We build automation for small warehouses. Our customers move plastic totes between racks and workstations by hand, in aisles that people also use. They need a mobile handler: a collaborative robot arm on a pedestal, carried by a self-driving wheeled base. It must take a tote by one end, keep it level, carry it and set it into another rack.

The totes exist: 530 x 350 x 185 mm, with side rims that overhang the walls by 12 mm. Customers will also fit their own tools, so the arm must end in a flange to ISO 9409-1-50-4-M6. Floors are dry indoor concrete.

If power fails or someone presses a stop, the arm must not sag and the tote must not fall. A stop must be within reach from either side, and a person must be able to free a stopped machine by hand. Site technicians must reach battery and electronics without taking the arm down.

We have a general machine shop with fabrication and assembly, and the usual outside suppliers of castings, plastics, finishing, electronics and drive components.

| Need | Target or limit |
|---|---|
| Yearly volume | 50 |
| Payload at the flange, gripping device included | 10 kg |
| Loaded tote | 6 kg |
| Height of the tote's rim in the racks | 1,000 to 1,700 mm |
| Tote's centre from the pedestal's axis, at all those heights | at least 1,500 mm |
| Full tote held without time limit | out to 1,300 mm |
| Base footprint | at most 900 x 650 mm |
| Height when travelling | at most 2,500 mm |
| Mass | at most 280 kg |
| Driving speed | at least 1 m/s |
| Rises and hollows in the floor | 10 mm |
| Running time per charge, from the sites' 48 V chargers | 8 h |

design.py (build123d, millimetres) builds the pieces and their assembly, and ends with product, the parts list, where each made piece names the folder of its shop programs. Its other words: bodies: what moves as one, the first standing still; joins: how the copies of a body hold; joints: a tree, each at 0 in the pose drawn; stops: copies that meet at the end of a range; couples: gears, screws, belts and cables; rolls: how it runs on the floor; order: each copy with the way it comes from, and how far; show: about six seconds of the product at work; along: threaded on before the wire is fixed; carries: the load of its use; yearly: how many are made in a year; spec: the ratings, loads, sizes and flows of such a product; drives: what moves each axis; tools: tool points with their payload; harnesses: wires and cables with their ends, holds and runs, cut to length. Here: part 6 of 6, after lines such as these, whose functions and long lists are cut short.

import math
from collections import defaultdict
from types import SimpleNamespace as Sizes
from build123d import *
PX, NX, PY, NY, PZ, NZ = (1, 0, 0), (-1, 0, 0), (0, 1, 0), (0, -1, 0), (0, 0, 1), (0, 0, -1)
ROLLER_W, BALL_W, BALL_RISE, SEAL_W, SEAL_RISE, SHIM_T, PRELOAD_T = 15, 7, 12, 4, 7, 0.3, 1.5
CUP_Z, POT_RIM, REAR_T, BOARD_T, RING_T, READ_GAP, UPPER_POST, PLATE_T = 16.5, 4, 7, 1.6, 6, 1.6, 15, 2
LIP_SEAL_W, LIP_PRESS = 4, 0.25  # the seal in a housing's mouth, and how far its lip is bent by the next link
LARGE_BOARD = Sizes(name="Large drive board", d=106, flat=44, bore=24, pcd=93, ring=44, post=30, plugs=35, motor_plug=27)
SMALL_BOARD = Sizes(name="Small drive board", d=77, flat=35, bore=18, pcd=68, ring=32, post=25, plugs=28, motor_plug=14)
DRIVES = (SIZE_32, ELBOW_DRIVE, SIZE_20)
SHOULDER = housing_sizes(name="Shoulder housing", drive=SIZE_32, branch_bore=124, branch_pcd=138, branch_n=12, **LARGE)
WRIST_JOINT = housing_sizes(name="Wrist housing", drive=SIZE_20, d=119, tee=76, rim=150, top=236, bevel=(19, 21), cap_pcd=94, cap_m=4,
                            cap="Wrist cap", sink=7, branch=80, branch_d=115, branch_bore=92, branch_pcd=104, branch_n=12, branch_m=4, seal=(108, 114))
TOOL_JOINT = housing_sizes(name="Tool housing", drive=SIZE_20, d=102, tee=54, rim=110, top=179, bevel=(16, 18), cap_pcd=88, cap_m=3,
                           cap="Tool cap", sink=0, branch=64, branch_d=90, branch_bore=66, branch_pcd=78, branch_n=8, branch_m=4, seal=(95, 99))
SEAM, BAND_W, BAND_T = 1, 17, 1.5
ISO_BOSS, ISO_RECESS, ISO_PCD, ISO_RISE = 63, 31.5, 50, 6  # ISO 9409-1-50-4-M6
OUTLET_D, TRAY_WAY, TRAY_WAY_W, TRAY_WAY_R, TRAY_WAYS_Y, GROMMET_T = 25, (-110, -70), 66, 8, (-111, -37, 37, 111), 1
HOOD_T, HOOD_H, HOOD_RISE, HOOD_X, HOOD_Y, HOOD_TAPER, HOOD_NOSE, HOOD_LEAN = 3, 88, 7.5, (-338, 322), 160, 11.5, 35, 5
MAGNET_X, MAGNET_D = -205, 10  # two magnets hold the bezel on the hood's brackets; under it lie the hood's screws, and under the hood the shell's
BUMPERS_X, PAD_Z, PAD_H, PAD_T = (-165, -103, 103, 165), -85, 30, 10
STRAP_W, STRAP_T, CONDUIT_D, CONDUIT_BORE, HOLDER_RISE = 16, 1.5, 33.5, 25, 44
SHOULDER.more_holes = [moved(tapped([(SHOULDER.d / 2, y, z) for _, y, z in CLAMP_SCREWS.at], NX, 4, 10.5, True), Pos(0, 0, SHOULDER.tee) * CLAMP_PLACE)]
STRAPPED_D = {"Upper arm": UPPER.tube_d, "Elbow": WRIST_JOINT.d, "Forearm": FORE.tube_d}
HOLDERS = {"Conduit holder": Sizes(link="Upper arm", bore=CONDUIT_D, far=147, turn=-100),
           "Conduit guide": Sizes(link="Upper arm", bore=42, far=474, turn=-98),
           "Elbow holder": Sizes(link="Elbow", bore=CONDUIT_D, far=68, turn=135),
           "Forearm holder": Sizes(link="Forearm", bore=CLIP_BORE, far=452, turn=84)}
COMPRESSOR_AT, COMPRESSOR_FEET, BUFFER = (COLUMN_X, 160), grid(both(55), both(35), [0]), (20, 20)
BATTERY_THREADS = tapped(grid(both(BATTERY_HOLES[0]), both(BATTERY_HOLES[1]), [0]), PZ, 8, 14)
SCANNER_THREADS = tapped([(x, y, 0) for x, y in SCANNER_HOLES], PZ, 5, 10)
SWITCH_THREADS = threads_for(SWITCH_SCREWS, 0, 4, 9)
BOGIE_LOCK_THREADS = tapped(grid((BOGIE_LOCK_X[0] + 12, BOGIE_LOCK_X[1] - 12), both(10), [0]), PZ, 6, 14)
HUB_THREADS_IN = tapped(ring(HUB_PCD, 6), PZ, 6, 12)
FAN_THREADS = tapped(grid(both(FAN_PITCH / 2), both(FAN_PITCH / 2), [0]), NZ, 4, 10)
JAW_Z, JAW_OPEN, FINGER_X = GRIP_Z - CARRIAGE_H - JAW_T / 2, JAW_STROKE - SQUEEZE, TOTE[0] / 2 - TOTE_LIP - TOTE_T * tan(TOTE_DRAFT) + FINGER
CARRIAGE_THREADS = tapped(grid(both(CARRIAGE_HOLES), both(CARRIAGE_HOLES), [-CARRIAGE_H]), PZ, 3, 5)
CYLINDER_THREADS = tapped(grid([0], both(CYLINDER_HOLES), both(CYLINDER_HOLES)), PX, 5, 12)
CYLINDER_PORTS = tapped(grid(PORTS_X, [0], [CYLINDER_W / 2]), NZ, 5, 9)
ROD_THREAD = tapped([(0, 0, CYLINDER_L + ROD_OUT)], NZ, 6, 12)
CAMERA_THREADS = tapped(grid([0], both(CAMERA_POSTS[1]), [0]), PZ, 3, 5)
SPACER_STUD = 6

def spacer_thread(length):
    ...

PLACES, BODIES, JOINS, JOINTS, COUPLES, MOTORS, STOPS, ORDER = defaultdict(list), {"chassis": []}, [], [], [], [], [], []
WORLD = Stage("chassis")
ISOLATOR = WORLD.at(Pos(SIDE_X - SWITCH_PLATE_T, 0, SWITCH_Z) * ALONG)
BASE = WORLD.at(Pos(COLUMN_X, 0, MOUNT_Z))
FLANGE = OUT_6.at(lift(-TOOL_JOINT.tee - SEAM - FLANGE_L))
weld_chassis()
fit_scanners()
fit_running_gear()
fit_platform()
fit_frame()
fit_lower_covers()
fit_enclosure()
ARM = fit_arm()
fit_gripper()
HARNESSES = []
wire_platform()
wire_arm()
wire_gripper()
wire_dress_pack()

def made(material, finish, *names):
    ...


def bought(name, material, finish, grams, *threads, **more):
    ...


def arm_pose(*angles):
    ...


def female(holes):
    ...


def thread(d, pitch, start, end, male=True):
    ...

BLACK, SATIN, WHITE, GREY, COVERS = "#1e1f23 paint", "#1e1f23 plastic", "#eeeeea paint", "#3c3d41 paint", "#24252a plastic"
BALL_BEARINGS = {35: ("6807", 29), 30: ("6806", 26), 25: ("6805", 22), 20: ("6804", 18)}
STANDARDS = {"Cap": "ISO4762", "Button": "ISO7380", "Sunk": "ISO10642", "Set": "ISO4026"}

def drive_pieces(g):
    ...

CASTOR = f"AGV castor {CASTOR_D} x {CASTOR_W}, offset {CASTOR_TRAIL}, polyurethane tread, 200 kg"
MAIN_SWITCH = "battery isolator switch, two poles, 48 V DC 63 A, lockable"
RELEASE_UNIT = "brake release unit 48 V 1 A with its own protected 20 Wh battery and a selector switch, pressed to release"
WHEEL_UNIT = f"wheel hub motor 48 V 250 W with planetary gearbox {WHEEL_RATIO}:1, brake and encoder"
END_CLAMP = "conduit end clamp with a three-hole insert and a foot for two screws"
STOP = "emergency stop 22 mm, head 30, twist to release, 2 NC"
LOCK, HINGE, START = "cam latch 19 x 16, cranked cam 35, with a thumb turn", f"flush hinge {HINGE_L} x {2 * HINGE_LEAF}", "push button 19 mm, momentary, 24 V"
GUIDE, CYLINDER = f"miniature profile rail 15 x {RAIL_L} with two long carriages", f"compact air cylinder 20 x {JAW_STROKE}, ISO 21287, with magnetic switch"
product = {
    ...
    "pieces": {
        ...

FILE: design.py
        "Bogie lock": bought("spring-applied caliper brake for a 15 mm plate, holds 1200 N, opens on 48 V 12 W, with a state switch", "steel", "zinc steel", 950, female(BOGIE_LOCK_THREADS)),
        "Wheel motor": bought(WHEEL_UNIT, "steel", BLACK, 3600, female(HUB_THREADS_IN)),
        "Drive wheel": bought(WHEEL_UNIT, "aluminium", "dark grey", 1300),
        "Castor plate": bought(CASTOR, "zinc steel", "zinc steel", 295),
        "Castor fork": bought(CASTOR, "zinc steel", "zinc steel", 260),
        "Castor wheel": bought(CASTOR, "PA6", "grey", 135),
        "Battery": bought("LiFePO4 battery 48 V 80 Ah with protection board, thermistor, 40 A fuse and two charge ports with 20 A fuses and pilot relays",
                          "steel", "#2b4a7a paint", 44000, female(BATTERY_THREADS)),
        "Scanner": bought("safety laser scanner 275 degrees, 24 V 4 W, range data by Ethernet", "aluminium", "#d9b400 paint", 670, female(SCANNER_THREADS)),
        "Charging socket": bought("charging socket 48 V 15 A with two pilot contacts and a flap, snap-in", "PA6", "#26272a plastic", 90),
        "Wheel drive": bought("two-axis servo drive 48 V 2 x 15 A with two-channel SS1 and STO, encoder outputs, four brake outputs and a release input", "aluminium", "aluminium", 800),
        "Power unit": bought("power unit 48 V 40 A with time-lag branch fuses of 15 A and 7.5 A and two safety contactors", "steel", "grey paint", 1900),
        "Main switch": bought(MAIN_SWITCH, "PA6", "#d9b400 plastic", 210, female(SWITCH_THREADS)),
        "Switch knob": bought(MAIN_SWITCH, "PA6", "#c0282e plastic", 35),
        "Brake release": bought(RELEASE_UNIT, "ABS", "#d9b400 plastic", 720),
        "Release knob": bought(RELEASE_UNIT, "PA6", "black plastic", 6),
        # frame and enclosure
        **made("mild steel S235", BLACK, "Frame sill", "Front upright", "Rear upright", "Tray rail", "Top beam", "Column foot", "Column", "Column gusset", "Column flange"),
        **made("mild steel S235", "zinc steel", "Hood bracket"),
        **made("ABS", COVERS, "Shell", "Hood", "Cowl"),
        **made("ABS", "#18191c plastic", "Hatch frame", "Hatch door", "Vent panel", "Bezel"),
        "Arm controller": bought("robot controller 48 V 15 A, 30 A for 2 s, with brake chopper, safe zone outputs and a release input", "steel", "light grey paint", 7500),
        "Computer": bought("fanless industrial computer 24 V 60 W, six network ports, inertial sensor", "aluminium", "dark grey", 1900),
        "Router": bought("industrial wireless router 24 V 6 W", "aluminium", "blue paint", 300),
        "Safety controller": bought("safety controller 24 V, two channels, delayed outputs, two speed monitors, Ethernet", "PC", "#d9b400 plastic", 700),
        "Converter": bought("DC converter 48 V to 24 V 300 W with fused outputs", "aluminium", "aluminium", 800),
        "Compressor": bought("piston compressor 24 V 60 W 6 bar with receiver, check, safety and dump valves and pressure switch", "aluminium", "aluminium", 1700),
        "Rubber buffer": bought("rubber buffer 20 x 20, M6, stud and nut", "rubber NR", "black rubber", 19, thread(6, 1, 0, -12), thread(6, 1, BUFFER[1], BUFFER[1] - 7, False)),
        "Fan": bought("fan 120 x 25, 24 V 3 W, with filter mat and M4 inserts", "PBT-GF30", "black plastic", 160, female(FAN_THREADS)),
        "Hinge frame leaf": bought(HINGE, "steel", BLACK, 30),
        "Hinge door leaf": bought(HINGE, "steel", BLACK, 21),
        "Lock body": bought(LOCK, "zinc", BLACK, 18, thread(19, 1, 0, -16)),
        "Lock plug": bought(LOCK, "zinc", "dark grey", 23, thread(4, 0.7, -20, -11, False)),
        "Lock screw": bought(LOCK, "steel", "zinc steel", 2, thread(4, 0.7, 0, -7)),
        "Lock nut": bought(LOCK, "steel", "zinc steel", 3, thread(19, 1, 0, 3, False)),
        "Lock cam": bought(LOCK, "steel", "zinc steel", 12),
        "Stop switch": bought(STOP, "PA6", "#e8c84a plastic", 42, thread(22, 1, 0, -16)),
        "Stop head": bought(STOP, "PA6", "#c0282e plastic", 9),
        "Stop nut": bought(STOP, "PA6", "black plastic", 4, thread(22, 1, 0, 6, False)),
        "Antenna": bought("rod antenna 2.4 and 5 GHz, panel mount", "ABS", "black plastic", 25, thread(6, 0.75, 0, -12)),
        "Antenna nut": {"bought": "ISO4035 M6x0.75"},
        "Bezel magnet": bought(f"neodymium disc magnet {MAGNET_D} x {HOOD_T}, 18 N", "NdFeB", "zinc steel", 1.8),
        "Display": bought("LCD module 16 x 2, 5 V, serial", "glass", "#9ccc1e plastic", 35),
        "Start button": bought(START, "stainless steel", "stainless steel", 25, thread(19, 1, 0, -16)),
        "Start nut": bought(START, "brass", "zinc steel", 4, thread(19, 1, 0, 3, False)),
        "Column ring": bought("rubber sealing ring 112 x 10 x 7, stretched on", "rubber EPDM", "black rubber", 22),
        "Column grommet": bought(f"snap-in grommet {OUTLET_D}", "rubber EPDM", "black rubber", 2),
        "Tray grommet": bought(f"oblong snap-in grommet {TRAY_WAY_W} x {TRAY_WAY[1] - TRAY_WAY[0]}", "rubber EPDM", "black rubber", 2.5),
        "Base pin": {"bought": "ISO2338 8x20"},
        # arm
        **made("aluminium A356", BLACK, "Base foot", "Base joint housing", "Shoulder housing", "Elbow housing", "Wrist housing", "Tool housing", "Wrist link"),
        **made("aluminium 6061-T6", BLACK, "Shoulder coupling", "Elbow coupling", "Forearm hub"),
        **made("aluminium 6061-T6", "aluminium", "Upper arm collar", "Forearm collar", "Tool flange"),
        **made("aluminium 6061-T6", "grey anodised", "Upper arm tube", "Forearm tube"),
        **made("aluminium 5052-H32", BLACK, "Link cover", "Link lid"),
        **made("ABS", SATIN, "Large cap", "Wrist cap", "Tool cap"),
        **made("FR4", "green", "Large drive board", "Small drive board", "Gauge board", "Tool board"),
        **{name: piece for g in DRIVES for name, piece in drive_pieces(g).items()},
        **{f"Bearing {bore} {side} ring": bought(f"ball bearing {number}-2Z/C3, {bore} x {bore + BALL_RISE} x {BALL_W}", "steel", "steel", grams / 2)
           for bore, (number, grams) in BALL_BEARINGS.items() for side in ("inner", "outer")},
        **{f"Spacer M3x{n}": bought(f"hexagon standoff M3 x {n}, male-female", "brass", "brass", n / 5, thread(3, 0.5, 0, -SPACER_STUD), female(spacer_thread(n)))
           for n in (UPPER_POST, SMALL_BOARD.post, LARGE_BOARD.post)},
        **{name: {"bought": name.replace("Dowel", "ISO2338")} for name in PLACES if name.startswith("Dowel")},
        "Strain gauge": bought("shear strain gauge 350 ohm", "polyimide", "#c98a2b plastic", 0.02),
        **{f"Seam seal {h.seal[1]}": bought(f"axial lip seal {h.seal[0]} x {h.seal[1]} x {LIP_SEAL_W}, NBR 70, lathe-cut", "rubber NBR", "black rubber", grams)
           for h, grams in ((SHOULDER, 6), (WRIST_JOINT, 4.5), (TOOL_JOINT, 3))},
        "Joint band": bought(f"flat rubber ring 145 x {BAND_W} x {BAND_T}, stretched on", "rubber EPDM", "black rubber", 14),
        "Cable gland": bought("cable gland M25 with a three-hole insert", "PA6", "black plastic", 18, thread(25, 1.5, 0, -8)),
        "Conduit clamp": bought(END_CLAMP, "PA6", "black plastic", 20),
        "Conduit insert": bought(END_CLAMP, "TPE", "black rubber", 5),
        **{name: bought("cable clip 13, screw-on", "PA6", "black plastic", 2) for name in ("Loop clip", "Wrist clip")},
        "Tool socket": bought("M8 panel socket, 8 pins, M12 x 1", "brass", "zinc steel", 8, thread(12, 1, 0, -10)),
        "Board washer": bought("nylon spacer 3.2 x 6 x 2", "PA6", "white plastic", 0.1),
        "Wrist camera": bought("camera base board 24 V 3 W, Ethernet, for a remote head", "FR4", "#1f6b3a plastic", 30, female(CAMERA_THREADS)),
        "Camera head": bought("remote camera head with a 90 degree lens, fed over its coax", "aluminium", "#1e1f23 paint", 14),
        **{f"{link} strap": bought(f"tension strap {STRAP_W} wide, for tubes of {d}", "PA6", "black plastic", 11, flexible=True) for link, d in STRAPPED_D.items()},
        **{name: bought(f"hinged conduit clip {t.bore} with a saddle, for tubes of {STRAPPED_D[t.link]}", "PA6", "black plastic", 18) for name, t in HOLDERS.items()},
        **{name: bought(f"{name.lower()}, self-adhesive", "PA6", "black plastic", 1.5) for name in PLACES if name.startswith("Cable clip")},
        # gripper
        **made("aluminium 6061-T6", WHITE, "Truss", "Wing", "Gripper plate", "Cheek"),
        **made("aluminium 6061-T6", "aluminium", "Tool adapter", "Centring spigot", "Jaw", "Right finger", "Left finger"),
        **made("acetal (POM)", "white plastic", "Thrust pad"),
        "Tool pin": {"bought": "ISO2338 6x16"},
        "Guide rail": bought(GUIDE, "steel", "steel", 456),
        "Carriage": bought(GUIDE, "steel", "steel", 92, female(CARRIAGE_THREADS)),
        "Cylinder": bought(CYLINDER, "aluminium", "aluminium", 192, female(CYLINDER_THREADS), female(CYLINDER_PORTS)),
        "Cylinder rod": bought(CYLINDER, "stainless steel", "stainless steel", 48, female(ROD_THREAD)),
        "Air fitting": bought("push-in fitting M5, 4 mm hose", "brass", "zinc steel", 4, thread(5, 0.8, 0, -4)),
        "Valve": bought("solenoid valve 5/3, closed centre, 24 V 1 W, on a sub-base with two exhaust throttles and three sensor inputs", "aluminium", "dark grey", 135),
        "Tote sensor": bought("capacitive sensor M12, 24 V", "brass", "zinc steel", 25, thread(12, 1, 0, PAD_T - 1)),
        "Bumper": bought("rubber bumper 16 x 11 x 13, self-adhesive", "rubber", "black rubber", 3),
        "Tote": bought("stacking tote 530 x 350 x 185", "PP", "#737a80 plastic", 1500, prop=True),
        **{name: {"bought": f"{STANDARDS[name.split()[0]]} {name.split()[2]}", "finish": "blackened steel"} for name in PLACES if " screw M" in name},
    },
    "bodies": BODIES,
    "joins": JOINS,
    "joints": JOINTS,
    "stops": STOPS,
    "couples": COUPLES,
    "drives": MOTORS,
    "tools": [{"on": "Tool flange-1", "at": FLANGE.point(0, 0, 0), "payload_kg": 10}],
    "carries": [{"on": ["Right finger-1", "Left finger-1"], "newtons": 65}],
    "rolls": {"along": list(PX), "wheels": [["near wheel", "Drive wheel-1"], ["far wheel", "Drive wheel-2"], *([f"castor wheel {k}", f"Castor wheel-{k}"] for k in range(1, 5))]},
    "harnesses": HARNESSES,
    "order": ORDER,
    "show": [{"move": {"roll": -400}, "seconds": 1.2},
             {"move": arm_pose(29, 2, 8, -16, 15, 2), "seconds": 1},
             {"move": arm_pose(71, 12, 25, -86, 25, 37), "seconds": 1.2},
             {"move": {"right jaw": JAW_OPEN, "left jaw": JAW_OPEN}, "seconds": 0.5},
             {"move": {"right jaw": 0, "left jaw": 0}, "seconds": 0.5},
             {"move": arm_pose(29, 2, 8, -16, 15, 2), "seconds": 1.2},
             {"move": arm_pose(0, 0, 0, 0, 0, 0), "seconds": 0.8},
             {"move": {"roll": 0}, "seconds": 1}],
    "spec": {"grams": 221000, "volts": 48, "watts": 350, "run_hours": 8, "mates": [["Tool flange-1", f"PCD {ISO_PCD}"]]},
}
